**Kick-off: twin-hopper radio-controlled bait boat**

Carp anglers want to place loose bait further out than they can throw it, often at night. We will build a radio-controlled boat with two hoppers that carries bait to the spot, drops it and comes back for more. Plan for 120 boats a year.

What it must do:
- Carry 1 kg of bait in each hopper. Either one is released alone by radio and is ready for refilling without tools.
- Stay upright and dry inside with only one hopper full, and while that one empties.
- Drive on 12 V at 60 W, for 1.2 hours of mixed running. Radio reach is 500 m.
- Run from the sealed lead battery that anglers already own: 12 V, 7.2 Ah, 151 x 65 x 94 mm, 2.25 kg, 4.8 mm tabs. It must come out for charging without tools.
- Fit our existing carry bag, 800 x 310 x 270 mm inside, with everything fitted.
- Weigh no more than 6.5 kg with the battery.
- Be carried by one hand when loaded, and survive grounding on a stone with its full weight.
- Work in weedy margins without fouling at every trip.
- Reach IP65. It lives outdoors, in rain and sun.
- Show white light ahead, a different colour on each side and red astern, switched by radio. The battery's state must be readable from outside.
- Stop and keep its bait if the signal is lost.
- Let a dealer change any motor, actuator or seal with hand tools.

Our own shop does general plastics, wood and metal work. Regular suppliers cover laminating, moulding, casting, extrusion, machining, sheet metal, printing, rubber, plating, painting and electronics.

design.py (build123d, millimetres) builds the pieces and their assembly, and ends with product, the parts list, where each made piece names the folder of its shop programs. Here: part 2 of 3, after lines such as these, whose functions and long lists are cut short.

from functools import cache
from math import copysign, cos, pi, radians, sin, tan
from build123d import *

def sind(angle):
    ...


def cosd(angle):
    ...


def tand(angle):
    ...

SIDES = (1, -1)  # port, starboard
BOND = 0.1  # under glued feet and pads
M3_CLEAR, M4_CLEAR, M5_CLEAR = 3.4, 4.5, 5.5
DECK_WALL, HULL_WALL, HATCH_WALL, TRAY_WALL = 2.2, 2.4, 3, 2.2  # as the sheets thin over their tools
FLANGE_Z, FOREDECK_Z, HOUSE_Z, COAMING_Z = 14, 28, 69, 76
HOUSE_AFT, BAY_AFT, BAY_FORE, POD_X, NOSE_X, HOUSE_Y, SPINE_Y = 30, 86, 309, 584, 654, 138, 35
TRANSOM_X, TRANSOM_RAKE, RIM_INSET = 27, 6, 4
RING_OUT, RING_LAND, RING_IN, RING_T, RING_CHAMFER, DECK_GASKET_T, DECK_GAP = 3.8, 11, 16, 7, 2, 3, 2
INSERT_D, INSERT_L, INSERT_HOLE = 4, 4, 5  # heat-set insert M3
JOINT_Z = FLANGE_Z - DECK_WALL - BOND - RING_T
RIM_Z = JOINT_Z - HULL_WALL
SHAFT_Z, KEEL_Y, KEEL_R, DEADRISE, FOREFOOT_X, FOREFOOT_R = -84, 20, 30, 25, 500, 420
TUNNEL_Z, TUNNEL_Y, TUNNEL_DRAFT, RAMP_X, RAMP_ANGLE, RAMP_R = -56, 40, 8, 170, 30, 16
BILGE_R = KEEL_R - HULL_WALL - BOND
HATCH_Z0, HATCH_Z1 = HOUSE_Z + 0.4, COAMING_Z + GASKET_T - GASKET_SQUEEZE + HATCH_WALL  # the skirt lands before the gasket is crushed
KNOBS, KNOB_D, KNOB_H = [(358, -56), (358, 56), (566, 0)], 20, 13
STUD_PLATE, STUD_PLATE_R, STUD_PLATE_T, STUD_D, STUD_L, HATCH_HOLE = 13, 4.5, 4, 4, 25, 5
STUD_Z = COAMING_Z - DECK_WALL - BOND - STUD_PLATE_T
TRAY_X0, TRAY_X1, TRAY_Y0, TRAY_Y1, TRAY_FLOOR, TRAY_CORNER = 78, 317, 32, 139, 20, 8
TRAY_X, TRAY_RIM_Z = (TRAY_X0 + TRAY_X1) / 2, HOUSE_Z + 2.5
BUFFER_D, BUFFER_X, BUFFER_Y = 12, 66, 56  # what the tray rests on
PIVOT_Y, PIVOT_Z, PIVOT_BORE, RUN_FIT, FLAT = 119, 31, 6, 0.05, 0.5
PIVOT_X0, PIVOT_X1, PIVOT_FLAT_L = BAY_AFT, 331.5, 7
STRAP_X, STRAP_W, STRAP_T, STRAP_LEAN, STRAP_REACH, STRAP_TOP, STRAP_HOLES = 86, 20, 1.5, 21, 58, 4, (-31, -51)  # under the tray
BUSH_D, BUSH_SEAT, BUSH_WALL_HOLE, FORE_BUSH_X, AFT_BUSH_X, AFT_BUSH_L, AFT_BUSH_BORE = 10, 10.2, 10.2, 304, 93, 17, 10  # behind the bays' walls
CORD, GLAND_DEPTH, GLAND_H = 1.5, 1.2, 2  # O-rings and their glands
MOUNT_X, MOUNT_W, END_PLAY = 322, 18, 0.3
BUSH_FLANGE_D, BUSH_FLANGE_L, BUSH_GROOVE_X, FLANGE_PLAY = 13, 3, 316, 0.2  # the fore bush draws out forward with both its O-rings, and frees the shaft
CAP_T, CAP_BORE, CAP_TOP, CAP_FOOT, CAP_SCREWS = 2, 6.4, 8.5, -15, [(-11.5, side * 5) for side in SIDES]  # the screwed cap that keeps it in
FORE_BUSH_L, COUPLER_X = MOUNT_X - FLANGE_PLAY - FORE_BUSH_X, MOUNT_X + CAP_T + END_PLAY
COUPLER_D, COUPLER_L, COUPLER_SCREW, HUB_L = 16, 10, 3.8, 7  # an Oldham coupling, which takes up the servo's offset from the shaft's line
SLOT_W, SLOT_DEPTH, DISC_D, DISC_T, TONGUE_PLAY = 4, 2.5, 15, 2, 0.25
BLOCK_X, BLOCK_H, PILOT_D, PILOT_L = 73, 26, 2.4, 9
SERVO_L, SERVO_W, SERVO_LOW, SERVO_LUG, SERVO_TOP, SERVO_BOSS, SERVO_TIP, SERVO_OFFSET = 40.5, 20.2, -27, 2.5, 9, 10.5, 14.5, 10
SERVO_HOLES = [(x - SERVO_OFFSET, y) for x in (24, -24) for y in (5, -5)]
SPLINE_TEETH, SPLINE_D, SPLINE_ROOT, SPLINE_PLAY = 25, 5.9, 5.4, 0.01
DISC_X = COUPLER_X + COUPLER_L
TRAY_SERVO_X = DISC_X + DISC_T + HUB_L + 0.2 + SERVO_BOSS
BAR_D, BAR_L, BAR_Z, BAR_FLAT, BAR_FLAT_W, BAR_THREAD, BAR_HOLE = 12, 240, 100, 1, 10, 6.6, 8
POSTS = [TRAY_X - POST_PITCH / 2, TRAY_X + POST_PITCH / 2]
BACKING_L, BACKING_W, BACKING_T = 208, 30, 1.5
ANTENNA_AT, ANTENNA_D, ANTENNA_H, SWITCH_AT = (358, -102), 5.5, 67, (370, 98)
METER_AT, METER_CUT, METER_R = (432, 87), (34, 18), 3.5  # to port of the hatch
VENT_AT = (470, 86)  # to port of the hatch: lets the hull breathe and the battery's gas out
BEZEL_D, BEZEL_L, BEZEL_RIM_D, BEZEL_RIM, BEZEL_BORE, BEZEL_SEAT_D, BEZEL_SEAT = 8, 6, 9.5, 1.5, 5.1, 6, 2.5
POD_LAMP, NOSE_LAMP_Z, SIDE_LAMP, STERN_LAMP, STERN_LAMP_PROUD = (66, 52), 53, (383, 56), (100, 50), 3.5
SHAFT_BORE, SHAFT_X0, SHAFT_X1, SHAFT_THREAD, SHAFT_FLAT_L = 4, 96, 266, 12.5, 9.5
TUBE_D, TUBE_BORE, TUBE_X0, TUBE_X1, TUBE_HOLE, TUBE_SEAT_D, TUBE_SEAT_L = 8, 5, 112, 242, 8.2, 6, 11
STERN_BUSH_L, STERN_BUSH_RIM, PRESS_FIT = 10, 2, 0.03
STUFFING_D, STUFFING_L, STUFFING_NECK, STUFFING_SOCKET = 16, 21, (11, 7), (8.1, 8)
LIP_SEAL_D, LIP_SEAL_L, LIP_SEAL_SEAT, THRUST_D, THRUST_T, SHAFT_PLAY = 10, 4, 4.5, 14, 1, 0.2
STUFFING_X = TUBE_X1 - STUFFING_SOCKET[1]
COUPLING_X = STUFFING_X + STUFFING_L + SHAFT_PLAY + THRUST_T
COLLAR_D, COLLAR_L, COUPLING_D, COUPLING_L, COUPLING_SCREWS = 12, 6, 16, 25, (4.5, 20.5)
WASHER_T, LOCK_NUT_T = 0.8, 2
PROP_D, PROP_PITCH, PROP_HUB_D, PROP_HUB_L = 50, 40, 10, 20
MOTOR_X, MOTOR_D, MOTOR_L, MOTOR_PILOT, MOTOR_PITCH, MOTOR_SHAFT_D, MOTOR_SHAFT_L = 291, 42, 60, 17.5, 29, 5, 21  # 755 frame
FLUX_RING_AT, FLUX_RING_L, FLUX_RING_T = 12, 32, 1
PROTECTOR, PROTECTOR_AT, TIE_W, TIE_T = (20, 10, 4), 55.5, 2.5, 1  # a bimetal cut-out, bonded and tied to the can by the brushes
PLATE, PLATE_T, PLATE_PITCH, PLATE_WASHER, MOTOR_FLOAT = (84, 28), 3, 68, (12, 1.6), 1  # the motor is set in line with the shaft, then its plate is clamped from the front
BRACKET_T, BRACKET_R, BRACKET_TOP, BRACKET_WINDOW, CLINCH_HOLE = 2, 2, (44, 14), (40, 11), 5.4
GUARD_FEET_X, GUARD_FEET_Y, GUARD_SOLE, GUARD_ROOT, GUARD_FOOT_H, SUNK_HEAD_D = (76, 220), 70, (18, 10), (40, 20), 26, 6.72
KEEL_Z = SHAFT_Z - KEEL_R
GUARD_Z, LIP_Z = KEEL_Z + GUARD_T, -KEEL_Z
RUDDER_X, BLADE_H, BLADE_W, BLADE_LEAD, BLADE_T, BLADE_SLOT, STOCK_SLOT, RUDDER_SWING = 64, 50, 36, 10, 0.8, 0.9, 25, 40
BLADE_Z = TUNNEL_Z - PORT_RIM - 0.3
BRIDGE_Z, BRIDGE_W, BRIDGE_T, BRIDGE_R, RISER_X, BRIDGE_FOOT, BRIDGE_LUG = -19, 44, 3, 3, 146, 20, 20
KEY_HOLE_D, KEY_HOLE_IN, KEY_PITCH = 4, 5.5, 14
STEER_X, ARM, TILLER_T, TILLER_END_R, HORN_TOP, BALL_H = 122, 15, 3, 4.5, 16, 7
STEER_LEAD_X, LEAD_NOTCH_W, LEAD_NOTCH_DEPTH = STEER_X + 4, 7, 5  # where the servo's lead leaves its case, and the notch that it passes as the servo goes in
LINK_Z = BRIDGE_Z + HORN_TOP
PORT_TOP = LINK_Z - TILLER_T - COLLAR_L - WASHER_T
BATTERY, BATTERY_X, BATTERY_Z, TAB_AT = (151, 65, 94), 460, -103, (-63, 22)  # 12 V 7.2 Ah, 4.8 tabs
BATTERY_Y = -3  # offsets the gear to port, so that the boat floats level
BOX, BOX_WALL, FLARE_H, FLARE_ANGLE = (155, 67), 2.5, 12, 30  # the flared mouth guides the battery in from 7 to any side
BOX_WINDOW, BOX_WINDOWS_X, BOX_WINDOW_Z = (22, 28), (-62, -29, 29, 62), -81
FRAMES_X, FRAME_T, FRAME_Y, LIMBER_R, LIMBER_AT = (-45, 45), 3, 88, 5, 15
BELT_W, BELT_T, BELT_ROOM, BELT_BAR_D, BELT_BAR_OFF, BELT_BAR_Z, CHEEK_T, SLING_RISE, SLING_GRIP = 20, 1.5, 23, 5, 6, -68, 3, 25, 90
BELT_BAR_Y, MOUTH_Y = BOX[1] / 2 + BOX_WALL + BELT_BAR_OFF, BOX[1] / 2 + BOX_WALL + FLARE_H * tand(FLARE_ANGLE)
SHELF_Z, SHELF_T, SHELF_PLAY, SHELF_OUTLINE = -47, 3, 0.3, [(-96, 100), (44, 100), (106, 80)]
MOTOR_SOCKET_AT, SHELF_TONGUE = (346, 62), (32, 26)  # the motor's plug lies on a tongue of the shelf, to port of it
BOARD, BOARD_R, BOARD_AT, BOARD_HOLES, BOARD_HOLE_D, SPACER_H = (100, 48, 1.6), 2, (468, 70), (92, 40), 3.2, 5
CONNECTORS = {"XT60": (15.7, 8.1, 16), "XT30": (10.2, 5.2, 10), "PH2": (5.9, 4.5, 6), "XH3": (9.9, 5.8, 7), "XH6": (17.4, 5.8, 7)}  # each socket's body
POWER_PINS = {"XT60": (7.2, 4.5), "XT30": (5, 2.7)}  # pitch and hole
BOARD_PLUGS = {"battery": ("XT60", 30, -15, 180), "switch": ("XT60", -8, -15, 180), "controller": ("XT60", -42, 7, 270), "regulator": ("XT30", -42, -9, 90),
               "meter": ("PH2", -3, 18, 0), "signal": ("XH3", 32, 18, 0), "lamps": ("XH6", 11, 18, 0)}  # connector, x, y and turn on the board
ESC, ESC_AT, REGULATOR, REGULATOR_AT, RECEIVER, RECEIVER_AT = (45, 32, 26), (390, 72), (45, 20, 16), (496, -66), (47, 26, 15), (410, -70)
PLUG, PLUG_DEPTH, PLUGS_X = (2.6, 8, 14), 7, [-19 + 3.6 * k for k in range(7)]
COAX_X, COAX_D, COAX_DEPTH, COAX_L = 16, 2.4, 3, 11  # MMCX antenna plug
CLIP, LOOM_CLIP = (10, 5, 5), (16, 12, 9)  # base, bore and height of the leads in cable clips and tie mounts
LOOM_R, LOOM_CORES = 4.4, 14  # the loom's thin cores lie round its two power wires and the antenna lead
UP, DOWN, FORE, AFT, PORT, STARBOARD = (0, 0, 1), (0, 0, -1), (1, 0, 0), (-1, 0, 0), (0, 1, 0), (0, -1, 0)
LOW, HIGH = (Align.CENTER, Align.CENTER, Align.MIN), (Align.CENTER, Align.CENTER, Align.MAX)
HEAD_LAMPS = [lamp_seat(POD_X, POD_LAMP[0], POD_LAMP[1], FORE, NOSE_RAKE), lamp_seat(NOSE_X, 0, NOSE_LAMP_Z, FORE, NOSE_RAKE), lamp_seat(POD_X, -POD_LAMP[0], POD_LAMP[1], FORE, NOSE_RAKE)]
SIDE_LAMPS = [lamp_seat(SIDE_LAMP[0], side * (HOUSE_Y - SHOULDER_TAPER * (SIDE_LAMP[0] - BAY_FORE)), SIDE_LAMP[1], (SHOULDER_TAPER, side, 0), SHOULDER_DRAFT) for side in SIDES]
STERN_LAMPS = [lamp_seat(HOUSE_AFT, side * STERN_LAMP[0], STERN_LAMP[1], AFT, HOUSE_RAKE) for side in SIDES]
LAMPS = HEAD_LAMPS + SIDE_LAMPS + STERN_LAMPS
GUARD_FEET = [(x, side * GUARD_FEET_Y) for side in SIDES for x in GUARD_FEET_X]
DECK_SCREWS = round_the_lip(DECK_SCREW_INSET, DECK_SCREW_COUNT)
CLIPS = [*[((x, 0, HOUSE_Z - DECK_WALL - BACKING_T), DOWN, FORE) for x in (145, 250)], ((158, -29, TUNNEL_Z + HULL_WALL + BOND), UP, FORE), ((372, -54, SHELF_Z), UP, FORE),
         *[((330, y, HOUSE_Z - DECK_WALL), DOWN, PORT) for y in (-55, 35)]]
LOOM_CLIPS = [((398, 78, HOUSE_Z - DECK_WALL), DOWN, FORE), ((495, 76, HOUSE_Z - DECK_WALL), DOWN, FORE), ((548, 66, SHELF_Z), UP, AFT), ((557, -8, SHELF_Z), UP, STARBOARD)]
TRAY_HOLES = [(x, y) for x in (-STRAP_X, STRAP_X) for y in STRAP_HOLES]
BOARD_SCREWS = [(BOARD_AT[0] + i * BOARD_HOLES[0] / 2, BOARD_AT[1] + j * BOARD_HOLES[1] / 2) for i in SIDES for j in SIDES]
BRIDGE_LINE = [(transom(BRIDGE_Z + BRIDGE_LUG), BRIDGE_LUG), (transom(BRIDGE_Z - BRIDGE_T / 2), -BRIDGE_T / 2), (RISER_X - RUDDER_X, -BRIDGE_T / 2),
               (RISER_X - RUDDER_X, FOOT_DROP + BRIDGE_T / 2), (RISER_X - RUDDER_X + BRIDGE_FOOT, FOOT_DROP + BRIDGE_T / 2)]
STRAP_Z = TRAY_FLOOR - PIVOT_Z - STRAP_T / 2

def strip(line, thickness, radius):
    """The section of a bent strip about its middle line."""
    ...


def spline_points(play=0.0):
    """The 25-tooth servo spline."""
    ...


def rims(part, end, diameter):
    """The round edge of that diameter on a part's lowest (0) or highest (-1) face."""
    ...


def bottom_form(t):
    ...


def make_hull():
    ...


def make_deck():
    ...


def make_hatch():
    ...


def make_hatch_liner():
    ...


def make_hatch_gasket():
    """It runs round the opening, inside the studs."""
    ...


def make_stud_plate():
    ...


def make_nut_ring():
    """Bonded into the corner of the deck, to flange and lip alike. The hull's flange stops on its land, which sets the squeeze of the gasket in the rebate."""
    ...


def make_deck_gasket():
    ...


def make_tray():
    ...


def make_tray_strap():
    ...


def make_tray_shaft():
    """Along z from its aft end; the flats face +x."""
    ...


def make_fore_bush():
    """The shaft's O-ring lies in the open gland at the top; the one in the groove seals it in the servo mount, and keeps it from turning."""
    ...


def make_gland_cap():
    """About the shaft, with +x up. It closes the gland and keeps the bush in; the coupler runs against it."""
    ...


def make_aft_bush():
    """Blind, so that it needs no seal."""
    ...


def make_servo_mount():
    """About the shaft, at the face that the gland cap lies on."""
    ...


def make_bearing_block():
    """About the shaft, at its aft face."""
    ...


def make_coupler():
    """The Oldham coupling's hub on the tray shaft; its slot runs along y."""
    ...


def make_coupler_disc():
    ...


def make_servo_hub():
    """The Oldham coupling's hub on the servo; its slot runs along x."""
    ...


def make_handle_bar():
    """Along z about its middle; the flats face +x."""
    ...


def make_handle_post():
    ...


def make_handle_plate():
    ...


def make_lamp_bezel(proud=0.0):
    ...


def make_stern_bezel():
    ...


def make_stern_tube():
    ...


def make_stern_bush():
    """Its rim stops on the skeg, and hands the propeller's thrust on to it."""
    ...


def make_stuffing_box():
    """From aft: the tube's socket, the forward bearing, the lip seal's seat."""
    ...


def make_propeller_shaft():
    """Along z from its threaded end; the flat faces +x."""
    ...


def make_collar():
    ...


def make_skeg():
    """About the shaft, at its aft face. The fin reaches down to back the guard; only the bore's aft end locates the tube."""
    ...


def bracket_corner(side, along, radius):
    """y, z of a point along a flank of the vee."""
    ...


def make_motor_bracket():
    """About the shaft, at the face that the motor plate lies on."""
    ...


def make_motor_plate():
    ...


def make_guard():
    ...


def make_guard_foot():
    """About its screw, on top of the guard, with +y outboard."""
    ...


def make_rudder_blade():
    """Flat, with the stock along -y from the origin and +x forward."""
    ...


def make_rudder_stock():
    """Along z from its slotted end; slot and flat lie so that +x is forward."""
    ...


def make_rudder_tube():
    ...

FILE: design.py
def two_arms(hub_radius):
    """The outline of tiller and horn."""
    with BuildSketch() as arms:
        SlotOverall(2 * (ARM + TILLER_END_R), 2 * TILLER_END_R, rotation=90)
        Circle(hub_radius)
        fillet(arms.vertices().filter_by(lambda v: 1 < abs(v.Y) < hub_radius), 8)
    return arms.sketch


def make_tiller():
    outline = two_arms(COLLAR_D / 2 + 1)
    with BuildPart() as tiller:
        extrude(outline, amount=TILLER_T)
        Hole(SHAFT_BORE / 2)
        with GridLocations(0, 2 * ARM, 1, 2):
            Hole(1.5)
    return tiller.part


def bridge_openings():
    with BuildSketch() as openings:
        Circle(TUBE_HOLE / 2)
        with Locations((STEER_X - RUDDER_X - SERVO_OFFSET, 0)):
            RectangleRounded(SERVO_L + 0.7, SERVO_W + 0.8, 0.5)  # standard servo
        with Locations((STEER_LEAD_X - RUDDER_X, -SERVO_W / 2)):
            RectangleRounded(LEAD_NOTCH_W, 2 * LEAD_NOTCH_DEPTH, 2)  # for its lead
    return openings.sketch


def make_servo_bridge():
    """About the rudder stock, at its top face."""
    section, openings = Plane.XZ * strip(BRIDGE_LINE, BRIDGE_T, BRIDGE_R), bridge_openings()
    servo, lug = STEER_X - RUDDER_X, Vector(BRIDGE_LINE[0]) + (Vector(BRIDGE_LINE[1]) - Vector(BRIDGE_LINE[0])).normalized() * KEY_HOLE_IN
    with BuildPart() as bridge:
        extrude(section, amount=BRIDGE_W / 2, both=True)
        extrude(openings, amount=-BRIDGE_T, mode=Mode.SUBTRACT)
        with Locations(*[(servo + x, y) for x, y in SERVO_HOLES]):
            Hole(1.5, BRIDGE_T)
        for seat in (Plane((lug.X, 0, lug.Y), x_dir=(0, 1, 0), z_dir=(cosd(TRANSOM_RAKE), 0, sind(TRANSOM_RAKE))),
                     Plane((BRIDGE_LINE[-1][0] - KEY_HOLE_IN, 0, BRIDGE_LINE[-1][1]), x_dir=(0, 1, 0), z_dir=UP)):
            with Locations(seat), GridLocations(KEY_PITCH, 0, 3, 1):
                Cylinder(KEY_HOLE_D / 2, 2 * BRIDGE_T, mode=Mode.SUBTRACT)  # keys for the adhesive
    return bridge.part


def box_form(wall, foot):
    """The battery's pocket with its flared mouth, grown by wall."""
    with BuildPart() as pocket:
        with BuildSketch(Plane.XY.offset(SHELF_Z - FLARE_H)), Locations((0, BATTERY_Y)):
            RectangleRounded(BOX[0] + 2 * wall, BOX[1] + 2 * wall, 1 + wall)
        extrude(amount=FLARE_H, taper=-FLARE_ANGLE)
        extrude(pocket.faces().sort_by(Axis.Z)[0], amount=SHELF_Z - FLARE_H - foot)
    return pocket.part


def make_battery_box():
    """On the centre line, abreast of the battery's middle. Its walls and two frames are bonded to the bottom all along."""
    outside, through, pocket = box_form(BOX_WALL, KEEL_Z), box_form(0, KEEL_Z), box_form(0, BATTERY_Z)
    bilge = Pos(-BATTERY_X, 0, 0) * bottom_form(HULL_WALL + BOND)
    with BuildPart() as box:
        add(outside)
        with Locations(*[(x, BATTERY_Y, BELT_BAR_Z) for x in (-(BELT_ROOM + CHEEK_T) / 2, (BELT_ROOM + CHEEK_T) / 2)]):
            Box(CHEEK_T, 2 * (BELT_BAR_Y + BELT_BAR_D), 2 * BELT_BAR_D)
        with Locations(*[Plane((0, BATTERY_Y + side * BELT_BAR_Y, BELT_BAR_Z), z_dir=FORE) for side in SIDES]):
            Cylinder(BELT_BAR_D / 2, BELT_ROOM)
        add(through, mode=Mode.SUBTRACT)
        for y in (BATTERY_Y + side * (BOX[1] + BOX_WALL) / 2 for side in SIDES):  # the long walls end square, in a fillet of adhesive
            with Locations((0, y, SHAFT_Z - BILGE_R / cosd(DEADRISE) + (abs(y) + BOX_WALL / 2 - KEEL_Y) * tand(DEADRISE))):
                Box(2 * BOX[0], BOX_WALL, 10, align=HIGH, mode=Mode.SUBTRACT)
        with BuildSketch(*[Plane.YZ.offset(x) for x in FRAMES_X]):
            with Locations((0, KEEL_Z)):
                Rectangle(2 * FRAME_Y, SHELF_Z - SHELF_T - KEEL_Z, align=(Align.CENTER, Align.MIN))
            with Locations(*[Vector(bracket_corner(side, LIMBER_AT, BILGE_R)) + (0, SHAFT_Z) for side in SIDES]):
                Circle(LIMBER_R, mode=Mode.SUBTRACT)
        extrude(amount=FRAME_T / 2, both=True)
        add(pocket, mode=Mode.SUBTRACT)
        with Locations((0, BATTERY_Y, BATTERY_Z)):
            Box(2 * BOX[0], BELT_ROOM, 20, align=HIGH, mode=Mode.SUBTRACT)  # for the sling and the bilge water
        with BuildSketch(Plane.XZ), Locations(*[(x, BOX_WINDOW_Z) for x in BOX_WINDOWS_X]):
            RectangleRounded(*BOX_WINDOW, 5)
        extrude(amount=FRAME_Y, both=True, mode=Mode.SUBTRACT)
        add(bilge, mode=Mode.INTERSECT)
    return box.part


def make_shelf():
    """On the centre line, abreast of the battery's middle; it lies on the box's frames and fits round its mouth."""
    flare = MOUTH_Y - BOX[1] / 2 + SHELF_PLAY
    with BuildPart() as shelf:
        with BuildSketch() as outline:
            Polygon(*[(x, -y) for x, y in SHELF_OUTLINE], *reversed(SHELF_OUTLINE), align=None)
            fillet(outline.vertices(), 6)
            with Locations((SHELF_OUTLINE[0][0] - SHELF_TONGUE[0] / 2 + 3, MOTOR_SOCKET_AT[1] - 6)):
                RectangleRounded(*SHELF_TONGUE, 3)
            with Locations((BOX[0] / 2 + flare, BATTERY_Y)):
                RectangleRounded(2 * BOX[0], BOX[1] + 2 * flare, 1 + flare, align=(Align.MAX, Align.CENTER), mode=Mode.SUBTRACT)
            with Locations((0, BATTERY_Y)):
                RectangleRounded(BELT_ROOM, 2 * (BELT_BAR_Y + BELT_BAR_D + 1), 1, mode=Mode.SUBTRACT)
            with Locations(*[(x - BATTERY_X, y) for x, y in BOARD_SCREWS]):
                Circle(M3_CLEAR / 2, mode=Mode.SUBTRACT)
        extrude(amount=SHELF_T)
    return shelf.part


def make_distribution_board():
    with BuildPart() as board:
        with BuildSketch():
            RectangleRounded(*BOARD[:2], BOARD_R)
            with GridLocations(*BOARD_HOLES, 2, 2):
                Circle(BOARD_HOLE_D / 2, mode=Mode.SUBTRACT)
            for connector, x, y, turn in BOARD_PLUGS.values():
                if connector in POWER_PINS:
                    pitch, hole = POWER_PINS[connector]
                    with Locations((x, y)), PolarLocations(pitch / 2, 2, turn):
                        Circle(hole / 2, mode=Mode.SUBTRACT)
        extrude(amount=BOARD[2])
    return board.part


# ---------------------------------------------------------------- bought pieces
def make_screw(d, length, head_d, head_h, key, dome=0.0):
    with BuildPart() as screw:
        Cylinder(head_d / 2, head_h, align=LOW)
        fillet(rims(screw, -1, head_d), dome or 0.1 * d)
        Cylinder(d / 2, length, align=HIGH)
        chamfer(rims(screw, 0, d), 0.12 * d)
        with BuildSketch(Plane.XY.offset(head_h)):
            RegularPolygon(key / 2, 6, major_radius=False)
        extrude(amount=-0.6 * head_h, mode=Mode.SUBTRACT)
    return screw.part


def make_button_screw(length):
    return make_screw(3, length, 5.7, 1.65, 2, dome=1.35)


def make_sunk_screw(length):
    """ISO 10642 M3; the top of its head is at z = 0."""
    with BuildPart() as screw:
        Cone(1.5, SUNK_HEAD_D / 2, SUNK_HEAD_D / 2 - 1.5, align=HIGH)
        Cylinder(1.5, length, align=HIGH)
        chamfer(rims(screw, 0, 3), 0.36)
        with BuildSketch():
            RegularPolygon(1, 6, major_radius=False)
        extrude(amount=-1.1, mode=Mode.SUBTRACT)
    return screw.part


def make_set_screw(d, length):
    with BuildPart() as screw:
        Cylinder(d / 2, length, align=HIGH)
        chamfer(rims(screw, 0, d), 0.12 * d)
        with BuildSketch():
            RegularPolygon(d / 4, 6, major_radius=False)
        extrude(amount=-d / 2, mode=Mode.SUBTRACT)
    return screw.part


def make_nut(d, flats, height, insert=0.0):
    with BuildPart() as nut:
        with BuildSketch():
            RegularPolygon(flats / 2, 6, major_radius=False)
        extrude(amount=height)
        if insert:
            Cylinder(flats / 2 - 0.15, height + insert, align=LOW)
            fillet(rims(nut, -1, flats - 0.3), 0.4)
        Hole(d / 2)
    return nut.part


def make_ring(bore, outside, height, align=LOW):
    with BuildPart() as ring:
        Cylinder(outside / 2, height, align=align)
        Hole(bore / 2)
    return ring.part


def make_clinch_nut():
    with BuildPart() as nut:
        Cylinder(3.95, 2, align=LOW)
        Cylinder(CLINCH_HOLE / 2, 0.9, align=HIGH)
        Hole(2)
    return nut.part


def make_threaded_rod(d, length):
    with BuildPart() as rod:
        Cylinder(d / 2, length, align=HIGH)
        chamfer(rod.edges().filter_by(GeomType.CIRCLE), 0.12 * d)
    return rod.part


def make_o_ring(bore):
    """As it sits in its gland, pressing on shaft and wall alike."""
    with BuildPart() as ring:
        Torus((bore + GLAND_DEPTH) / 2, CORD / 2)
    return ring.part


def make_lip_seal():
    """Its lip faces -z, toward the grease, and is drawn as it stands before the shaft goes in."""
    lip, outside = SHAFT_BORE / 2 - 0.15, LIP_SEAL_D / 2
    with BuildPart() as seal:
        with BuildSketch(Plane.XZ):
            Polygon((outside, 0), (outside, LIP_SEAL_L), (lip + 0.6, LIP_SEAL_L), (lip + 0.6, 2), (lip, 1), (lip + 0.6, 0.4), (lip + 1.2, 0.4),
                    (lip + 1.2, LIP_SEAL_L - 1.2), (outside - 1, LIP_SEAL_L - 1.2), (outside - 1, 0), align=None)
        revolve(axis=Axis.Z)
    return seal.part


def make_vent():
    with BuildPart() as vent:
        with BuildSketch():
            RegularPolygon(8.5, 6, major_radius=False)
        extrude(amount=2.5)
        Cylinder(8, 5, align=LOW)
        fillet(rims(vent, -1, 16), 1.5)
        Cylinder(6, 10, align=HIGH)
        Cylinder(3.5, 10, align=HIGH, mode=Mode.SUBTRACT)
    return vent.part


def make_buffer():
    with BuildPart() as buffer:
        Cylinder(BUFFER_D / 2, TRAY_FLOOR - FLANGE_Z, align=HIGH)
        fillet(rims(buffer, 0, BUFFER_D), 1.5)
    return buffer.part


def make_cable_clip(base, bore, height):
    """The leads run through it along x."""
    with BuildPart() as clip:
        Box(base, base, height - bore / 2 - 0.5, align=LOW)
        with Locations(Plane((0, 0, height), z_dir=FORE)):
            Cylinder(bore / 2 + 1, 4)
            Cylinder(bore / 2, 4, mode=Mode.SUBTRACT)
    return clip.part


def make_lamp():
    with BuildPart() as lamp:
        Cylinder(2.9, 1, align=LOW)
        Cylinder(2.5, 8.6, align=LOW)
        fillet(rims(lamp, -1, 5), 2.4)
        with GridLocations(2.5, 0, 2, 1):
            Box(0.5, 0.5, 4, align=HIGH)
    return lamp.part


def make_knob():
    with BuildPart() as knob:
        with BuildSketch(Plane.XY.offset(KNOB_H - 5.5)) as star:
            Circle(KNOB_D / 2)
            with PolarLocations(KNOB_D / 2 + 2, 6):
                Circle(3.8, mode=Mode.SUBTRACT)
            fillet(star.vertices(), 1)
        extrude(amount=5.5)
        fillet(knob.edges().group_by(Axis.Z)[-1], 0.8)
        Cylinder(6, KNOB_H - 5, align=LOW)
        with Locations((0, 0, KNOB_H - 9)):
            Cone(6, 8, 3.5, align=LOW)
        Hole(2)
    return knob.part


def make_antenna():
    with BuildPart() as antenna:
        Cylinder(ANTENNA_D / 2, ANTENNA_H, align=LOW)
        fillet(rims(antenna, -1, ANTENNA_D), 2)
        Cone(5, 3.5, 4, align=LOW)
        Cylinder(3, 9, align=HIGH)
    return antenna.part


def make_main_switch():
    """The panel's underside is at z = 0."""
    with BuildPart() as switch:
        Box(28, 15, 16, align=HIGH)
        fillet(switch.edges().filter_by(Axis.Z), 2)
        Cylinder(6, 8, align=LOW)
        Cone(1.6, 2.2, 22, align=LOW)
        with Locations((-9, 0, -16), (9, 0, -16)):
            Box(0.8, 6.3, 7, align=HIGH)
    return switch.part


def make_switch_boot():
    with BuildPart() as boot:
        with BuildSketch():
            RegularPolygon(8, 6, major_radius=False)
        extrude(amount=5)
        with Locations((0, 0, 5)):
            Cone(7.5, 4, 6, align=LOW)
        Cylinder(4, 23, align=LOW)
        fillet(rims(boot, -1, 8), 3.5)
        Cylinder(6, 6.2, align=LOW, mode=Mode.SUBTRACT)
        Cylinder(2.4, 20.5, align=LOW, mode=Mode.SUBTRACT)
    return boot.part


def make_voltmeter():
    with BuildPart() as meter:
        with BuildSketch():
            RectangleRounded(METER_CUT[0] + 4, METER_CUT[1] + 4, METER_R + 1)
        extrude(amount=1.5)
        with BuildSketch():
            RectangleRounded(METER_CUT[0] - 0.4, METER_CUT[1] - 0.4, METER_R)
        extrude(amount=-12)
        with Locations((0, 0, 1.5)):
            Box(METER_CUT[0] - 6, METER_CUT[1] - 6, 0.5, align=HIGH, mode=Mode.SUBTRACT)
    return meter.part


def make_servo_case():
    with BuildPart() as case:
        with BuildSketch(Plane.XY.offset(SERVO_LOW)), Locations((-SERVO_OFFSET, 0)):
            RectangleRounded(SERVO_L, SERVO_W, 1.5)
        extrude(amount=SERVO_TOP - SERVO_LOW)
        with BuildSketch():
            with Locations((-SERVO_OFFSET, 0)):
                RectangleRounded(54.5, 18, 1.5)
            with Locations(*SERVO_HOLES):
                Circle(M3_CLEAR / 2, mode=Mode.SUBTRACT)
        extrude(amount=SERVO_LUG)
        Cylinder(6.5, SERVO_BOSS, align=LOW)
        Cylinder(3, SERVO_BOSS, align=LOW, mode=Mode.SUBTRACT)
        with Locations((0, 0, 1.5)):
            Cylinder(7, 3.2, mode=Mode.SUBTRACT)
    return case.part


def make_servo_output():
    with BuildPart() as output:
        Cylinder(SPLINE_D / 2 + 0.02, SERVO_BOSS, align=LOW)
        Cylinder(6.5, 3, align=LOW)
        with BuildSketch(Plane.XY.offset(SERVO_BOSS)):
            Polygon(*spline_points(), align=None)
        extrude(amount=SERVO_TIP - SERVO_BOSS)
        with Locations((0, 0, SERVO_TIP)):
            Hole(1.5, 6)
    return output.part


def make_servo_horn():
    """Heights as on its servo."""
    outline = Pos(0, 0, HORN_TOP) * two_arms(6)
    with BuildPart() as horn:
        extrude(outline, amount=-3)
        with Locations((0, 0, SERVO_BOSS + 0.3)):
            Cylinder(5, 3, align=LOW)
        with BuildSketch(Plane.XY.offset(SERVO_TIP)):
            Polygon(*spline_points(SPLINE_PLAY), align=None)
        extrude(amount=-5, mode=Mode.SUBTRACT)
        Hole(1.6)
        with GridLocations(0, 2 * ARM, 1, 2):
            Hole(1.5)
    return horn.part


def make_link_ball():
    with BuildPart() as ball:
        Sphere(3.3)
        Cylinder(2.4, BALL_H)
        Hole(1.5)
    return ball.part


def make_link_eye():
    with BuildPart() as eye:
        Cylinder(5, 3.6)
        with Locations(Plane((4.2, 0, 0), z_dir=FORE)):
            Cylinder(2.7, 13.8, align=LOW)
        Sphere(3.33, mode=Mode.SUBTRACT)
        with Locations(Plane((8, 0, 0), z_dir=FORE)):
            Cylinder(1.5, 10, align=LOW, mode=Mode.SUBTRACT)
    return eye.part


def make_motor_can():
    with BuildPart() as can:
        Cylinder(MOTOR_D / 2, MOTOR_L, align=HIGH)
        fillet(rims(can, -1, MOTOR_D), 1.5)
        with Locations((0, 0, -FLUX_RING_AT)):
            Cylinder(MOTOR_D / 2 + FLUX_RING_T, FLUX_RING_L, align=HIGH)
        Cylinder(MOTOR_PILOT / 2, 4, align=LOW)
        with Locations((0, 0, -MOTOR_L)):
            Cylinder(7.5, 4, align=HIGH)
            with GridLocations(30, 0, 2, 1):
                Box(0.8, 4.8, 7, align=HIGH)  # terminals
            with Locations((0, 14, 0), (9, 11, 0), (-9, 11, 0)):
                Cylinder(2.2, 2.5, align=HIGH)  # suppression capacitors
        with Locations((0, 0, -7)):
            Cylinder(14.5, 44, align=HIGH, mode=Mode.SUBTRACT)
        with Locations((0, 0, 4)):
            Hole(MOTOR_SHAFT_D / 2 + 0.02, MOTOR_L + 6)
        with GridLocations(MOTOR_PITCH, 0, 2, 1):
            Cylinder(2, 6, align=HIGH, mode=Mode.SUBTRACT)
        with Locations((0, 0, -MOTOR_L + 9)), PolarLocations(MOTOR_D / 2, 2, 90):
            Box(3, 12, 5, mode=Mode.SUBTRACT)  # vents
    return can.part


def make_motor_rotor():
    with BuildPart() as rotor:
        with Locations((0, 0, MOTOR_SHAFT_L)):
            Cylinder(MOTOR_SHAFT_D / 2, MOTOR_SHAFT_L + MOTOR_L + 1, align=HIGH)
        chamfer(rims(rotor, -1, MOTOR_SHAFT_D), 0.4)
        with Locations((0, 0, -7.1)):
            Cylinder(14, 43.8, align=HIGH)
        with Locations((0, MOTOR_SHAFT_D / 2 - FLAT + 1, MOTOR_SHAFT_L)):
            Box(MOTOR_SHAFT_D, 2, 12, align=HIGH, mode=Mode.SUBTRACT)
    return rotor.part


def make_heat_sink():
    """It clips over the motor's flux ring, with its fins toward +x."""
    bore = MOTOR_D / 2 + FLUX_RING_T - 0.02
    with BuildPart() as sink:
        with BuildSketch():
            Circle(bore + 1.2)
            with GridLocations(0, 5, 1, 9):
                Rectangle(bore + 14, 1, align=(Align.MIN, Align.CENTER))
            Circle(bore, mode=Mode.SUBTRACT)
            split(bisect_by=Plane.YZ.offset(-10))
        extrude(amount=FLUX_RING_L)
    return sink.part


def make_motor_protector():
    """About the motor's axis, on the can toward +x; its leads leave toward +y."""
    length, width, thickness = PROTECTOR
    with BuildPart() as protector:
        with Locations((MOTOR_D / 2, 0, 0)):
            Box(thickness, width, length, align=(Align.MIN, Align.CENTER, Align.CENTER))
        fillet(protector.edges().filter_by(Axis.Z), 1)
    return protector.part


def make_protector_tie():
    """As it is drawn round can and protector."""
    out, half, r = MOTOR_D / 2 + PROTECTOR[2], PROTECTOR[1] / 2, MOTOR_D / 2
    with BuildPart() as tie:
        with BuildSketch():
            with BuildLine():
                can = CenterArc((0, 0), r, 45, 270)
                Polyline(can @ 1, (out, -half), (out, half), can @ 0)
            inside = make_face()
            offset(amount=TIE_T)
            add(inside, mode=Mode.SUBTRACT)
            with Locations((out + TIE_T, 0)):
                Rectangle(3, 4.5, align=(Align.MIN, Align.CENTER))
        extrude(amount=TIE_W / 2, both=True)
    return tie.part


def make_coupling():
    with BuildPart() as coupling:
        Cylinder(COUPLING_D / 2, COUPLING_L, align=LOW)
        chamfer(coupling.edges().filter_by(GeomType.CIRCLE), 0.5)
        with BuildSketch(Plane.XY.offset(COUPLING_L / 2)), PolarLocations(COUPLING_D / 2, 4, 45):
            Rectangle(1, 2.5)  # the spider's arms between the jaws
        extrude(amount=3.5, both=True, mode=Mode.SUBTRACT)
        Cylinder(SHAFT_BORE / 2, COUPLING_L / 2 - 1, align=LOW, mode=Mode.SUBTRACT)
        with Locations((0, 0, COUPLING_L)):
            Cylinder(MOTOR_SHAFT_D / 2, COUPLING_L / 2 - 1, align=HIGH, mode=Mode.SUBTRACT)
        with Locations(*[Plane((0, 0, z), z_dir=FORE) for z in COUPLING_SCREWS]):
            Cylinder(1.5, COUPLING_D, align=LOW, mode=Mode.SUBTRACT)
    return coupling.part


def make_propeller():
    """Left-handed, so that running ahead tightens it on its thread; the hub's front face is at z = 0."""
    with BuildPart() as blade:
        for radius, chord, thickness in ((3.5, 10, 2.2), (9, 15, 1.9), (15, 20, 1.5), (20, 18, 1.2), (23.5, 11, 1), (PROP_D / 2 - 0.1, 3.5, 0.7)):
            with BuildSketch(Plane((radius, 0, -7.5), x_dir=(0, 2 * pi * radius, -PROP_PITCH), z_dir=FORE)):
                with BuildLine():
                    ThreePointArc((-chord / 2, 0), (0, 0.7 * thickness), (chord / 2, 0))
                    ThreePointArc((chord / 2, 0), (0, -0.3 * thickness), (-chord / 2, 0))
                make_face()
        loft()
    with BuildPart() as propeller:
        Cylinder(PROP_HUB_D / 2, PROP_HUB_L, align=HIGH)
        fillet(rims(propeller, 0, PROP_HUB_D), 4.5)
        with PolarLocations(0, 3):
            add(blade.part)
        Cylinder(2, 12, align=HIGH, mode=Mode.SUBTRACT)
    return propeller.part


def make_battery():
    with BuildPart() as battery:
        Box(*BATTERY, align=LOW)
        fillet(battery.edges().filter_by(Axis.Z), 3)
        with Locations(*[(TAB_AT[0], side * TAB_AT[1], BATTERY[2]) for side in SIDES]):
            Box(4.8, 0.8, 7, align=LOW)
    return battery.part


def make_tab_receptacle():
    with BuildPart() as receptacle:
        Box(7, 3.6, 16, align=LOW)
        fillet(receptacle.edges().filter_by(Axis.Z), 1)
        Box(4.8, 0.76, 6.5, align=LOW, mode=Mode.SUBTRACT)
    return receptacle.part


def make_battery_strap():
    """Two halves, each looped round a bar of the box, that close over the battery by their hooks; drawn as one"""
    top, eye = BATTERY_Z + BATTERY[2] + BELT_T / 2, BELT_BAR_D / 2 + BELT_T
    port = [(BELT_BAR_Y + eye - BELT_T / 2 - 0.1, BELT_BAR_Z), (MOUTH_Y + BELT_T, SHELF_Z), (BATTERY[1] / 2 + BELT_T / 2 + 0.1, top)]
    band = strip(port + [(-y, z) for y, z in reversed(port)], BELT_T, 0.1)
    with BuildPart() as strap:
        with BuildSketch(Plane.YZ):
            add(band)
            with Locations(*[(side * BELT_BAR_Y, BELT_BAR_Z) for side in SIDES]):
                Circle(eye)
                Circle(BELT_BAR_D / 2, mode=Mode.SUBTRACT)
        extrude(amount=BELT_W / 2, both=True)
    return strap.part


def make_battery_sling():
    """Round the battery from end to end, with a bight to lift it by; z = 0 is the battery's underside."""
    fore = [(BATTERY[0] / 2, 0), (BATTERY[0] / 2, BATTERY[2]), (SLING_GRIP / 2, BATTERY[2] + SLING_RISE)]
    with BuildPart() as sling:
        with BuildSketch(Plane.XZ):
            inside = Polygon(*fore, *[(-x, z) for x, z in reversed(fore)], align=None)
            offset(amount=BELT_T)
            add(inside, mode=Mode.SUBTRACT)
        extrude(amount=BELT_W / 2, both=True)
    return sling.part


def make_speed_controller():
    with BuildPart() as esc:
        Box(*ESC, align=LOW)
        fillet(esc.edges().filter_by(Axis.Z), 3)
        with Locations((0, 0, ESC[2])), GridLocations(0, 4, 1, 6):
            Box(ESC[0], 2.2, 8, align=HIGH, mode=Mode.SUBTRACT)
    return esc.part


def make_regulator():
    with BuildPart() as regulator:
        Box(*REGULATOR, align=LOW)
        fillet(regulator.edges().filter_by(Axis.X), 2)
    return regulator.part


def plug_section(grip=0.0):
    """A three-pole servo plug, keyed by two bevelled corners."""
    with BuildSketch() as section:
        Rectangle(PLUG[0] - grip, PLUG[1] - grip)
        chamfer(section.vertices().group_by(Axis.X)[-1], 0.7)
    return section.sketch


def make_receiver():
    socket = plug_section(0.04)
    with BuildPart() as receiver:
        Box(*RECEIVER, align=LOW)
        fillet(receiver.edges().filter_by(Axis.Z), 2)
        with BuildSketch(Plane.XY.offset(RECEIVER[2])), Locations(*[(x, 0) for x in PLUGS_X]):
            add(socket)
        extrude(amount=-PLUG_DEPTH, mode=Mode.SUBTRACT)
        with Locations((COAX_X, 0, RECEIVER[2])):
            Hole(COAX_D / 2 - 0.005, COAX_DEPTH)
    return receiver.part


def make_servo_plug():
    section = plug_section()
    with BuildPart() as plug:
        extrude(section, amount=PLUG[2])
    return plug.part


def make_antenna_plug():
    with BuildPart() as plug:
        Cylinder(COAX_D / 2, COAX_DEPTH, align=HIGH)
        Cylinder(2, COAX_L - COAX_DEPTH, align=LOW)
    return plug.part


def keyed_section(connector, inset):
    """A connector's section, keyed by two bevelled corners."""
    length, width, _ = CONNECTORS[connector]
    with BuildSketch() as section:
        Rectangle(length - 2 * inset, width - 2 * inset)
        chamfer(section.vertices().group_by(Axis.X)[0], width / 5)
    return section.sketch


def make_socket(connector):
    height, body, mouth = CONNECTORS[connector][2], keyed_section(connector, 0), keyed_section(connector, 0.82)
    with BuildPart() as socket:
        extrude(body, amount=height)
        extrude(Pos(0, 0, height) * mouth, amount=-height / 2, mode=Mode.SUBTRACT)
        if connector in POWER_PINS:
            pitch, hole = POWER_PINS[connector]
            with GridLocations(pitch, 0, 2, 1):
                Cylinder(hole / 2 - 0.15, 3, align=HIGH)
    return socket.part


def make_plug(connector):
    """Heights as in its socket."""
    height, grip, nose = CONNECTORS[connector][2], keyed_section(connector, 0), keyed_section(connector, 0.8)
    with BuildPart() as plug:
        extrude(Pos(0, 0, height) * grip, amount=height / 2)
        extrude(Pos(0, 0, height) * nose, amount=-height / 2)
    return plug.part


# ---------------------------------------------------------------- places
def spot(x, y, z):
    """A point of the boat, in the product's frame."""
    return [x, y, z + LIP_Z]


def at(x=0.0, y=0.0, z=0.0, z_dir=UP, x_dir=None):
    return Location(Plane(spot(x, y, z), x_dir=x_dir or (FORE if abs(z_dir[2]) == 1 else UP), z_dir=z_dir))


def on(seat, height=0.0):
    return at() * seat.location * Pos(0, 0, height)


def on_shaft(x, way=FORE):
    return at(x, 0, SHAFT_Z, way)


def to_flat(side):
    """The way that the flats of a tray shaft face."""
    return (0, -side * cosd(STRAP_LEAN), sind(STRAP_LEAN))


def on_pivot(side, x, way=FORE):
    return at(x, side * PIVOT_Y, PIVOT_Z, way, to_flat(side))


def on_tray(side):
    return at(TRAY_X, side * PIVOT_Y, PIVOT_Z, UP, (side, 0, 0))


def on_mount(side):
    return at(MOUNT_X, side * PIVOT_Y, PIVOT_Z, FORE)


def on_tray_servo(side):
    return at(TRAY_SERVO_X, side * PIVOT_Y, PIVOT_Z, AFT)


def radial(place, height, reach):
    """A set screw that points at a hub's axis from +x."""
    return place * Location((reach, 0, height), (0, 90, 0))


def lead(d, colour, *points):
    """A cable in the hull through these points."""
    path = [Vector(point) for point in points]
    legs = [b - a for a, b in zip(path, path[1:])]
    headings = [way.normalized() for way in (legs[0], *[u / u.dot(u) + v / v.dot(v) for u, v in zip(legs, legs[1:])], legs[-1])]
    return {"d": d, "finish": f"{colour} plastic", "through": [["hull", spot(*point), list(way)] for point, way in zip(path, headings)]}


def flat_cores(*points, pitch=1.3):
    """The points of a flat servo lead's three cores, side by side."""
    path, across, places = [Vector(point) for point in points], Vector(0, 1), []
    for k in reversed(range(len(path))):
        level = (path[min(k + 1, len(path) - 1)] - path[max(k - 1, 0)]).cross(Vector(UP))
        if level.length > 1:
            across = level.normalized() * copysign(1, level.dot(across))
        places.insert(0, (path[k], across * pitch))
    return [[point + step * core for point, step in places] for core in (-1, 0, 1)]


def servo_lead(*runs, without=None, d=1.2):
    """Ground, supply and signal, through runs that each give the points of all three."""
    return [lead(d, colour, *[point for run in runs for point in run[core]]) for core, colour in enumerate(("brown", "red", "orange")) if colour != without]


def on_board(plug):
    _, x, y, turn = BOARD_PLUGS[plug]
    return at(BOARD_AT[0] + x, BOARD_AT[1] + y, SHELF_Z + SPACER_H + BOARD[2]) * Rot(0, 0, turn)


def from_board(plug, along=0.0):
    """The first two points of a lead that rises from a plug on the board."""
    top = 1.5 * CONNECTORS[BOARD_PLUGS[plug][0]][2]
    return [(on_board(plug) * Pos(along, 0, top + rise)).position - Vector(0, 0, LIP_Z) for rise in (0, 14)]

def through_clip(number, way, across=0.0, rise=0.0):
    """Two points of a lead that passes a clip along its way (1) or against it (-1)."""
    place, up, along = CLIPS[number - 1]
    middle = Vector(place) + Vector(up) * CLIP[2] + Vector(UP).cross(Vector(along)) * across + Vector(UP) * rise
    return [middle + Vector(along) * way * step for step in (-6, 6)]


def through_tie(number):
    place, up, along = LOOM_CLIPS[number - 1]
    return [Vector(place) + Vector(up) * LOOM_CLIP[2] + Vector(along) * step for step in (-7, 7)]


def in_loom(place, *points):
    """The points of one core of a loom: places 0 and 1 are its power wires, 2 is the antenna lead, the rest are thin cores."""
    turn = 270 + 17 * (place - 3 - (LOOM_CORES - 1) / 2)
    u, v = ((-1.8, 0), (1.8, 0), (0, 2.5))[place] if place < 3 else (LOOM_R * cosd(turn), LOOM_R * sind(turn))
    path, core = [Vector(point) for point in points], []
    for k, point in enumerate(path):
        legs = [b - a for a, b in zip(path[max(k - 1, 0):k + 1], path[max(k - 1, 0) + 1:k + 2])]
        way = sum((leg / leg.dot(leg) for leg in legs), Vector()).normalized()
        across = Vector(UP).cross(way).normalized()
        core.append(point + across * u + way.cross(across) * v)
    return core


def deck_loom(place, from_aft=True):
    """All leads to the deck are laced into one loom, tied under the deck and on the shelf. Its slack lies between these ties in the empty bow,
    too short to reach the motor or the coupling, and lets the deck be set down beside the hull."""
    aft = [*through_tie(1), (428, 70, 56), (462, 69, 56)]
    return in_loom(place, *aft, *through_tie(2), (540, 60, 42), (580, 32, 12), (620, 22, -16), (632, 46, -33), (598, 64, -38), *through_tie(3))[0 if from_aft else len(aft):]


def across_shelf(place):
    """To starboard, forward of the battery."""
    return in_loom(place, (553, 24, -32), *through_tie(4), (551, -40, -33))


def under_house(across, rise):
    """To port, aft of the hatch."""
    return [*through_clip(5, 1, across, rise), *through_clip(6, 1, across, rise), (346 + across, 70 + across, 58 + rise)]


def to_board(plug, along):
    """From the loom's tie on the shelf to a plug on the board."""
    above, top = from_board(plug, along)[::-1]
    return [(526, 74 + along / 2, -31), (516, 80 + along / 2, -12), above + (9, 0, 9), above, top]


def to_receiver(channel):
    x, z = RECEIVER_AT[0] + PLUGS_X[channel - 1], SHELF_Z + RECEIVER[2] - PLUG_DEPTH + PLUG[2]
    return (x, RECEIVER_AT[1], z + 8), (x, RECEIVER_AT[1], z)


def to_channel(channel):
    """From the front of the shelf, over the regulator to the receiver."""
    return flat_cores((528, -54, -18 + channel), (480, -57, -14 + 1.5 * channel), (424, -60, 6 - 1.5 * channel), *to_receiver(channel))


def tray_lead(place, channel):
    """A tray servo's three cores, which lie in the loom from that place on."""
    return [[[*deck_loom(k), (529, 56 - k / 2, -38 + k / 2), (532, 40, -30 + k / 2), *across_shelf(k)] for k in range(place, place + 3)], to_channel(channel)]


LAMP_Z = BEZEL_SEAT - BEZEL_L - 1


def to_lamp(seat, leg):
    proud = STERN_LAMP_PROUD * (seat in STERN_LAMPS)
    return [seat.from_local_coords((leg * 1.25, 0, LAMP_Z + proud - back)) for back in (12, 4)]


def from_lamp(seat, leg):
    return to_lamp(seat, leg)[::-1]


def tapped(d, pitch, start, end, male=False):
    return {"male": male, "d": d, "pitch": pitch, "from": list(start), "to": list(end)}


def copies(name, *numbers):
    return [f"{name}-{number}" for number in numbers]


def all_of(name, count):
    return copies(name, *range(1, count + 1))


def put(names, way=None, travel=None, **more):
    step = {"put": [names] if isinstance(names, str) else names, **more}
    return {**step, "from": list(way), "travel": travel} if way else step


def made(name, material, finish, **more):
    return {name: {"folder": name.lower().replace(" ", "_"), "material": material, "finish": finish, **more}}


def bought(name, what, finish, grams, **more):
    return {name: {"bought": what, "finish": finish, "grams": grams, **more}}


def stainless(name, what):
    return {name: {"bought": what, "material": "stainless steel 316", "finish": "stainless steel"}}


def forming_screw(name):
    return bought(name, "thread-forming screw for plastics 3 x 10, hexagon socket", "stainless steel", 0.7, material="stainless steel 316",
                  threads=[tapped(3, -1.3, (0, 0, 0), (0, 0, -10), male=True)])


def tray_gear(n, side):
    """The steps that build one tray's shaft, bearings and servo into the deck."""
    swing, inboard, out = 22, [0, -side * 25, 0], [0, 0, -90]
    screws = copies("Servo lug screw", *range(4 * n - 3, 4 * n + 1))
    straps = [step for k in (2 * n - 1, 2 * n) for step in (
        {"group": f"strap {k}", "steps": [put(f"Tray strap-{k}"), put(copies("Strap nut", 2 * k - 1, 2 * k), DOWN, 10)]}, put(f"@strap {k}", to_flat(side), 20))]
    return [
        {"group": f"tray shaft {n}", "steps": [put(f"Tray shaft-{n}"), *straps]},
        put(f"@tray shaft {n}", turn={"at": spot(BAY_FORE + 2, side * PIVOT_Y, PIVOT_Z), "axis": UP, "angle": -side * swing},
            path=[[-24 * cosd(swing), side * 24 * sind(swing), 0], [0, 0, 90]]),
        {"group": f"aft bearing {n}", "steps": [put(f"Bearing block-{n}"), put(f"Aft bush-{n}", FORE, 20)]},
        put(f"@aft bearing {n}", path=[[-14, 0, 0], [0, 0, -70]]),
        {"group": f"fore bearing {n}", "steps": [
            put(f"Servo mount-{n}"),
            {"group": f"fore bush {n}", "steps": [put(f"Fore bush-{n}"), put(f"Bush seal-{n}", AFT, 20), put(f"Tray shaft seal-{n}", FORE, 10)]},
            put(f"@fore bush {n}", FORE, 55), put(f"Gland cap-{n}", FORE, 40), put(copies("Gland screw", 2 * n - 1, 2 * n), FORE, 45)]},
        put(f"@fore bearing {n}", path=[[29, 0, 0], out]),
        # these go in from the mount's open side, and come out that way when the O-rings are changed
        put(f"Coupler-{n}", path=[[9, 0, 0], inboard, out]), put(f"Coupler disc-{n}", path=[[4, 0, 0], inboard, out]),
        {"group": f"tray servo {n}", "steps": [put([f"Tray servo case-{n}", f"Tray servo output-{n}"]), put(f"Servo hub-{n}", AFT, 15)]},
        put(f"@tray servo {n}", path=[[4, 0, 0], inboard, out]), put(screws, path=[[12, 0, 0], inboard, out]),
        put(f"Coupler set screw-{n}", to_flat(side), 10), put(copies("Tray buffer", 2 * n - 1, 2 * n), UP, 70)]


def steering_rod(n):
    return {"group": f"steering rod {n}", "steps": [
        put(f"Steering rod-{n}"), put([f"Link eye-{2 * n - 1}", f"Link ball-{2 * n - 1}"], FORE, 15), put([f"Link eye-{2 * n}", f"Link ball-{2 * n}"], AFT, 15)]}


def lamp_unit(k, bezel, lamp):
    out = LAMPS[k].z_dir
    return [{"group": f"lamp {k + 1}", "steps": [put(bezel), put(lamp, -out, 20)]}, put(f"@lamp {k + 1}", out, 14)]


if __name__ == "__main__":
    tray, strap, tray_shaft, fore_bush, aft_bush = make_tray(), make_tray_strap(), make_tray_shaft(), make_fore_bush(), make_aft_bush()
    mount, block, servo_case, servo_output = make_servo_mount(), make_bearing_block(), make_servo_case(), make_servo_output()
    coupler, disc, servo_hub, guard_foot = make_coupler(), make_coupler_disc(), make_servo_hub(), make_guard_foot()
    post, stud_plate, bezel, stern_bezel, lamp, knob = make_handle_post(), make_stud_plate(), make_lamp_bezel(), make_stern_bezel(), make_lamp(), make_knob()
    clip, loom_clip = make_cable_clip(*CLIP), make_cable_clip(*LOOM_CLIP)
    ball, eye, plug, receptacle = make_link_ball(), make_link_eye(), make_servo_plug(), make_tab_receptacle()
    sockets, plugs = {name: make_socket(name) for name in CONNECTORS}, {name: make_plug(name) for name in CONNECTORS}
    m3x6, m3x10, m3x16, lug_screw = make_button_screw(6), make_button_screw(10), make_button_screw(16), make_screw(3, 10, 5.6, 2.4, 2.5, dome=1)
    m4x8, m5x35, set_m3x4, set_m3x6, set_m4x5 = make_screw(4, 8, 7, 4, 3), make_screw(5, 35, 8.5, 5, 4), make_set_screw(3, 4), make_set_screw(3, 6), make_set_screw(4, 5)
    stud, guard_screw, m4x10 = make_screw(STUD_D, STUD_L, 7.6, 2.2, 2.5, dome=1.8), make_sunk_screw(8), make_screw(4, 10, 7, 4, 3)
    lock_nut, nut_m3, spacer, clinch_nut = make_nut(3, 5.5, 2.4, 1.6), make_nut(3, 5.5, 2.4), make_nut(3, 5.5, SPACER_H), make_clinch_nut()
    washer_m4, thrust_ring = make_ring(4.3, 9, WASHER_T), make_ring(4.3, THRUST_D, THRUST_T)
    insert, plate_washer = make_ring(3, INSERT_D, INSERT_L, HIGH), make_ring(4.3, *PLATE_WASHER)
    rod, buffer, cap, seal_6, bush_seal = make_threaded_rod(3, 40), make_buffer(), make_gland_cap(), make_o_ring(PIVOT_BORE), make_o_ring(BUSH_D - 2 * GLAND_DEPTH)

    thrust_x = TUBE_X0 - STERN_BUSH_RIM - THRUST_T
    nut_x, plate_x = thrust_x - WASHER_T - LOCK_NUT_T, MOTOR_X - PLATE_T
    motor, tiller_hub = at(MOTOR_X, 0, SHAFT_Z, AFT, (0, -1, 0)), at(RUDDER_X, 0, PORT_TOP + WASHER_T)
    on_can, motor_socket = at(MOTOR_X + PROTECTOR_AT, 0, SHAFT_Z, FORE, PORT), at(*MOTOR_SOCKET_AT, SHELF_Z + CONNECTORS["XT60"][1] / 2, STARBOARD, FORE)
    clamps, power_plugs = [side * PLATE_PITCH / 2 for side in SIDES], ("battery", "switch", "controller")
    balls = [(x, side * ARM, way) for side in SIDES for x, way in ((STEER_X, AFT), (RUDDER_X, FORE))]
    under_deck, battery_top = HOUSE_Z - DECK_WALL, BATTERY_Z + BATTERY[2]

    assembly = Compound(children=[
        at() * make_hull(),  # Hull-1
        at() * make_deck(),  # Deck-1
        at(z=JOINT_Z) * make_nut_ring(),  # Nut ring-1
        *[at(x, y, JOINT_Z, DOWN) * insert for x, y in DECK_SCREWS],  # Ring insert
        at(z=JOINT_Z + DECK_GAP - DECK_GASKET_T) * make_deck_gasket(),  # Deck gasket-1
        *[at(x, y, RIM_Z, DOWN) * m3x6 for x, y in DECK_SCREWS],  # Deck screw
        at() * make_hatch(),  # Hatch-1
        at(z=HATCH_Z1 - HATCH_WALL - BOND) * make_hatch_liner(),  # Hatch liner-1
        at(z=COAMING_Z) * make_hatch_gasket(),  # Hatch gasket-1
        *[at(x, y, STUD_Z) * stud_plate for x, y in KNOBS],  # Stud plate
        *[at(x, y, STUD_Z, DOWN) * stud for x, y in KNOBS],  # Hatch stud
        *[at(x, y, HATCH_Z1) * knob for x, y in KNOBS],  # Hatch knob
        at(TRAY_X, 0, BAR_Z, FORE, DOWN) * make_handle_bar(),  # Handle bar-1
        *[at(x, 0, HOUSE_Z) * post for x in POSTS],  # Handle post
        at(TRAY_X, 0, under_deck - BACKING_T) * make_handle_plate(),  # Handle plate-1
        *[at(x, 0, under_deck - BACKING_T, DOWN) * m5x35 for x in POSTS],  # Handle bolt
        *[on(seat) * bezel for seat in HEAD_LAMPS + SIDE_LAMPS],  # Lamp bezel
        *[on(seat) * stern_bezel for seat in STERN_LAMPS],  # Stern bezel
        *[on(seat, LAMP_Z) * lamp for seat in HEAD_LAMPS],  # Head lamp
        on(SIDE_LAMPS[0], LAMP_Z) * lamp,  # Port lamp-1
        on(SIDE_LAMPS[1], LAMP_Z) * lamp,  # Starboard lamp-1
        *[on(seat, LAMP_Z + STERN_LAMP_PROUD) * lamp for seat in STERN_LAMPS],  # Stern lamp
        at(*ANTENNA_AT, HOUSE_Z) * make_antenna(),  # Antenna-1
        at(*ANTENNA_AT, under_deck, DOWN) * make_nut(6, 10, 3),  # Antenna nut-1
        at(*SWITCH_AT, under_deck) * make_main_switch(),  # Main switch-1
        at(*SWITCH_AT, HOUSE_Z) * make_switch_boot(),  # Switch boot-1
        at(*METER_AT, HOUSE_Z) * make_voltmeter(),  # Voltmeter-1
        at(*VENT_AT, HOUSE_Z) * make_vent(),  # Vent-1
        at(*VENT_AT, under_deck, DOWN) * make_nut(12, 18, 6),  # Vent nut-1
        *[at(*place, way, along) * clip for place, way, along in CLIPS],  # Cable clip
        *[at(*place, way, along) * loom_clip for place, way, along in LOOM_CLIPS],  # Loom tie
        *[at(TRAY_X + x, side * BUFFER_Y, FLANGE_Z, DOWN) * buffer for side in SIDES for x in (-BUFFER_X, BUFFER_X)],  # Tray buffer
        *[on_tray(side) * tray for side in SIDES],  # Tray
        *[on_tray(side) * Pos(x, 0, 0) * strap for side in SIDES for x in (-STRAP_X, STRAP_X)],  # Tray strap
        *[on_tray(side) * Location((x, y, STRAP_Z - STRAP_T / 2), (180, 0, 0)) * nut_m3 for side in SIDES for x, y in TRAY_HOLES],  # Strap nut
        *[on_tray(side) * Pos(x, y, TRAY_FLOOR - PIVOT_Z + TRAY_WALL) * m3x6 for side in SIDES for x, y in TRAY_HOLES],  # Tray screw
        *[on_pivot(side, PIVOT_X0) * tray_shaft for side in SIDES],  # Tray shaft
        *[on_pivot(side, AFT_BUSH_X) * aft_bush for side in SIDES],  # Aft bush
        *[at(BLOCK_X, side * PIVOT_Y, PIVOT_Z) * block for side in SIDES],  # Bearing block
        *[on_pivot(side, FORE_BUSH_X) * fore_bush for side in SIDES],  # Fore bush
        *[on_pivot(side, FORE_BUSH_X + FORE_BUSH_L - GLAND_H / 2) * seal_6 for side in SIDES],  # Tray shaft seal
        *[on_pivot(side, BUSH_GROOVE_X) * bush_seal for side in SIDES],  # Bush seal
        *[at(MOUNT_X, side * PIVOT_Y, PIVOT_Z) * mount for side in SIDES],  # Servo mount
        *[on_mount(side) * cap for side in SIDES],  # Gland cap
        *[on_pivot(side, COUPLER_X) * coupler for side in SIDES],  # Coupler
        *[radial(on_pivot(side, COUPLER_X), COUPLER_SCREW, PIVOT_BORE / 2 - FLAT + 5) * set_m4x5 for side in SIDES],  # Coupler set screw
        *[on_pivot(side, DISC_X) * disc for side in SIDES],  # Coupler disc
        *[on_pivot(side, DISC_X + DISC_T) * servo_hub for side in SIDES],  # Servo hub
        *[on_tray_servo(side) * servo_case for side in SIDES],  # Tray servo case
        *[on_pivot(side, TRAY_SERVO_X, AFT) * servo_output for side in SIDES],  # Tray servo output
        *[on_tray_servo(side) * Location((x, y, 0), (180, 0, 0)) * lug_screw for side in SIDES for x, y in SERVO_HOLES],  # Servo lug screw
        *[on_mount(side) * Pos(x, y, CAP_T) * lug_screw for side in SIDES for x, y in CAP_SCREWS],  # Gland screw
        at(TUBE_X0, 0, SHAFT_Z) * make_skeg(),  # Skeg-1
        on_shaft(TUBE_X0) * make_stern_tube(),  # Stern tube-1
        on_shaft(TUBE_X0) * make_stern_bush(),  # Stern bush-1
        on_shaft(STUFFING_X) * make_stuffing_box(),  # Stuffing box-1
        on_shaft(STUFFING_X + STUFFING_L - LIP_SEAL_SEAT) * make_lip_seal(),  # Lip seal-1
        on_shaft(SHAFT_X0) * make_propeller_shaft(),  # Propeller shaft-1
        *[on_shaft(x) * thrust_ring for x in (thrust_x, COUPLING_X - THRUST_T)],  # Thrust ring
        on_shaft(thrust_x - WASHER_T) * washer_m4,  # Thrust washer-1
        on_shaft(nut_x) * make_nut(4, 7, LOCK_NUT_T),  # Propeller nut-1
        on_shaft(nut_x) * make_propeller(),  # Propeller-1
        on_shaft(COUPLING_X) * make_coupling(),  # Coupling-1
        *[radial(on_shaft(COUPLING_X), z, d / 2 - FLAT + 6) * set_m3x6 for z, d in zip(COUPLING_SCREWS, (SHAFT_BORE, MOTOR_SHAFT_D))],  # Coupling set screw
        at(plate_x, 0, SHAFT_Z) * make_motor_bracket(),  # Motor bracket-1
        *[at(plate_x - BRACKET_T, y, SHAFT_Z, AFT) * clinch_nut for y in clamps],  # Bracket nut
        motor * make_motor_plate(),  # Motor plate-1
        motor * make_motor_can(),  # Motor can-1
        motor * make_motor_rotor(),  # Motor rotor-1
        on_shaft(MOTOR_X + FLUX_RING_AT) * make_heat_sink(),  # Heat sink-1
        on_can * make_motor_protector(),  # Motor protector-1
        on_can * make_protector_tie(),  # Protector tie-1
        *[motor * Pos(side * MOTOR_PITCH / 2, 0, PLATE_T) * m4x8 for side in SIDES],  # Motor screw
        *[at(MOTOR_X, y, SHAFT_Z, FORE) * plate_washer for y in clamps],  # Plate washer
        *[at(MOTOR_X + PLATE_WASHER[1], y, SHAFT_Z, FORE) * m4x10 for y in clamps],  # Plate screw
        at(z=KEEL_Z) * make_guard(),  # Guard-1
        *[at(x, y, GUARD_Z, UP, (copysign(1, y), 0, 0)) * guard_foot for x, y in GUARD_FEET],  # Guard foot
        *[at(x, y, GUARD_Z, DOWN) * insert for x, y in GUARD_FEET],  # Guard insert
        *[at(x, y, KEEL_Z, DOWN) * guard_screw for x, y in GUARD_FEET],  # Guard bolt
        at(RUDDER_X, 0, TUNNEL_Z) * make_rudder_tube(),  # Rudder tube-1
        at(RUDDER_X, 0, BLADE_Z - STOCK_SLOT) * make_rudder_stock(),  # Rudder stock-1
        at(RUDDER_X, BLADE_T / 2, BLADE_Z, (0, -1, 0), FORE) * make_rudder_blade(),  # Rudder blade-1
        at(RUDDER_X, 0, PORT_TOP - GLAND_H / 2) * make_o_ring(SHAFT_BORE),  # Shaft seal-1
        at(RUDDER_X, 0, PORT_TOP) * washer_m4,  # Tiller washer-1
        tiller_hub * make_collar(),  # Collar-1
        radial(tiller_hub, COLLAR_L / 2, SHAFT_BORE / 2 - FLAT + 4) * set_m3x4,  # Collar set screw-1
        at(RUDDER_X, 0, LINK_Z - TILLER_T) * make_tiller(),  # Tiller-1
        at(RUDDER_X, 0, BRIDGE_Z) * make_servo_bridge(),  # Servo bridge-1
        at(STEER_X, 0, BRIDGE_Z) * servo_case,  # Steering servo case-1
        at(STEER_X, 0, BRIDGE_Z) * servo_output,  # Steering servo output-1
        *[at(STEER_X + x, y, BRIDGE_Z + SERVO_LUG) * m3x6 for x, y in SERVO_HOLES],  # Steering servo screw
        at(STEER_X, 0, BRIDGE_Z) * make_servo_horn(),  # Servo horn-1
        at(STEER_X, 0, LINK_Z) * m3x6,  # Horn screw-1
        *[at(x, y, LINK_Z + BALL_H / 2) * ball for x, y, way in balls],  # Link ball
        *[at(x, y, LINK_Z + BALL_H / 2, UP, way) * eye for x, y, way in balls],  # Link eye
        *[at(x, y, LINK_Z + BALL_H) * m3x10 for x, y, way in balls],  # Link screw
        *[at((STEER_X + RUDDER_X + 40) / 2, side * ARM, LINK_Z + BALL_H / 2, FORE) * rod for side in SIDES],  # Steering rod
        at(BATTERY_X) * make_battery_box(),  # Battery box-1
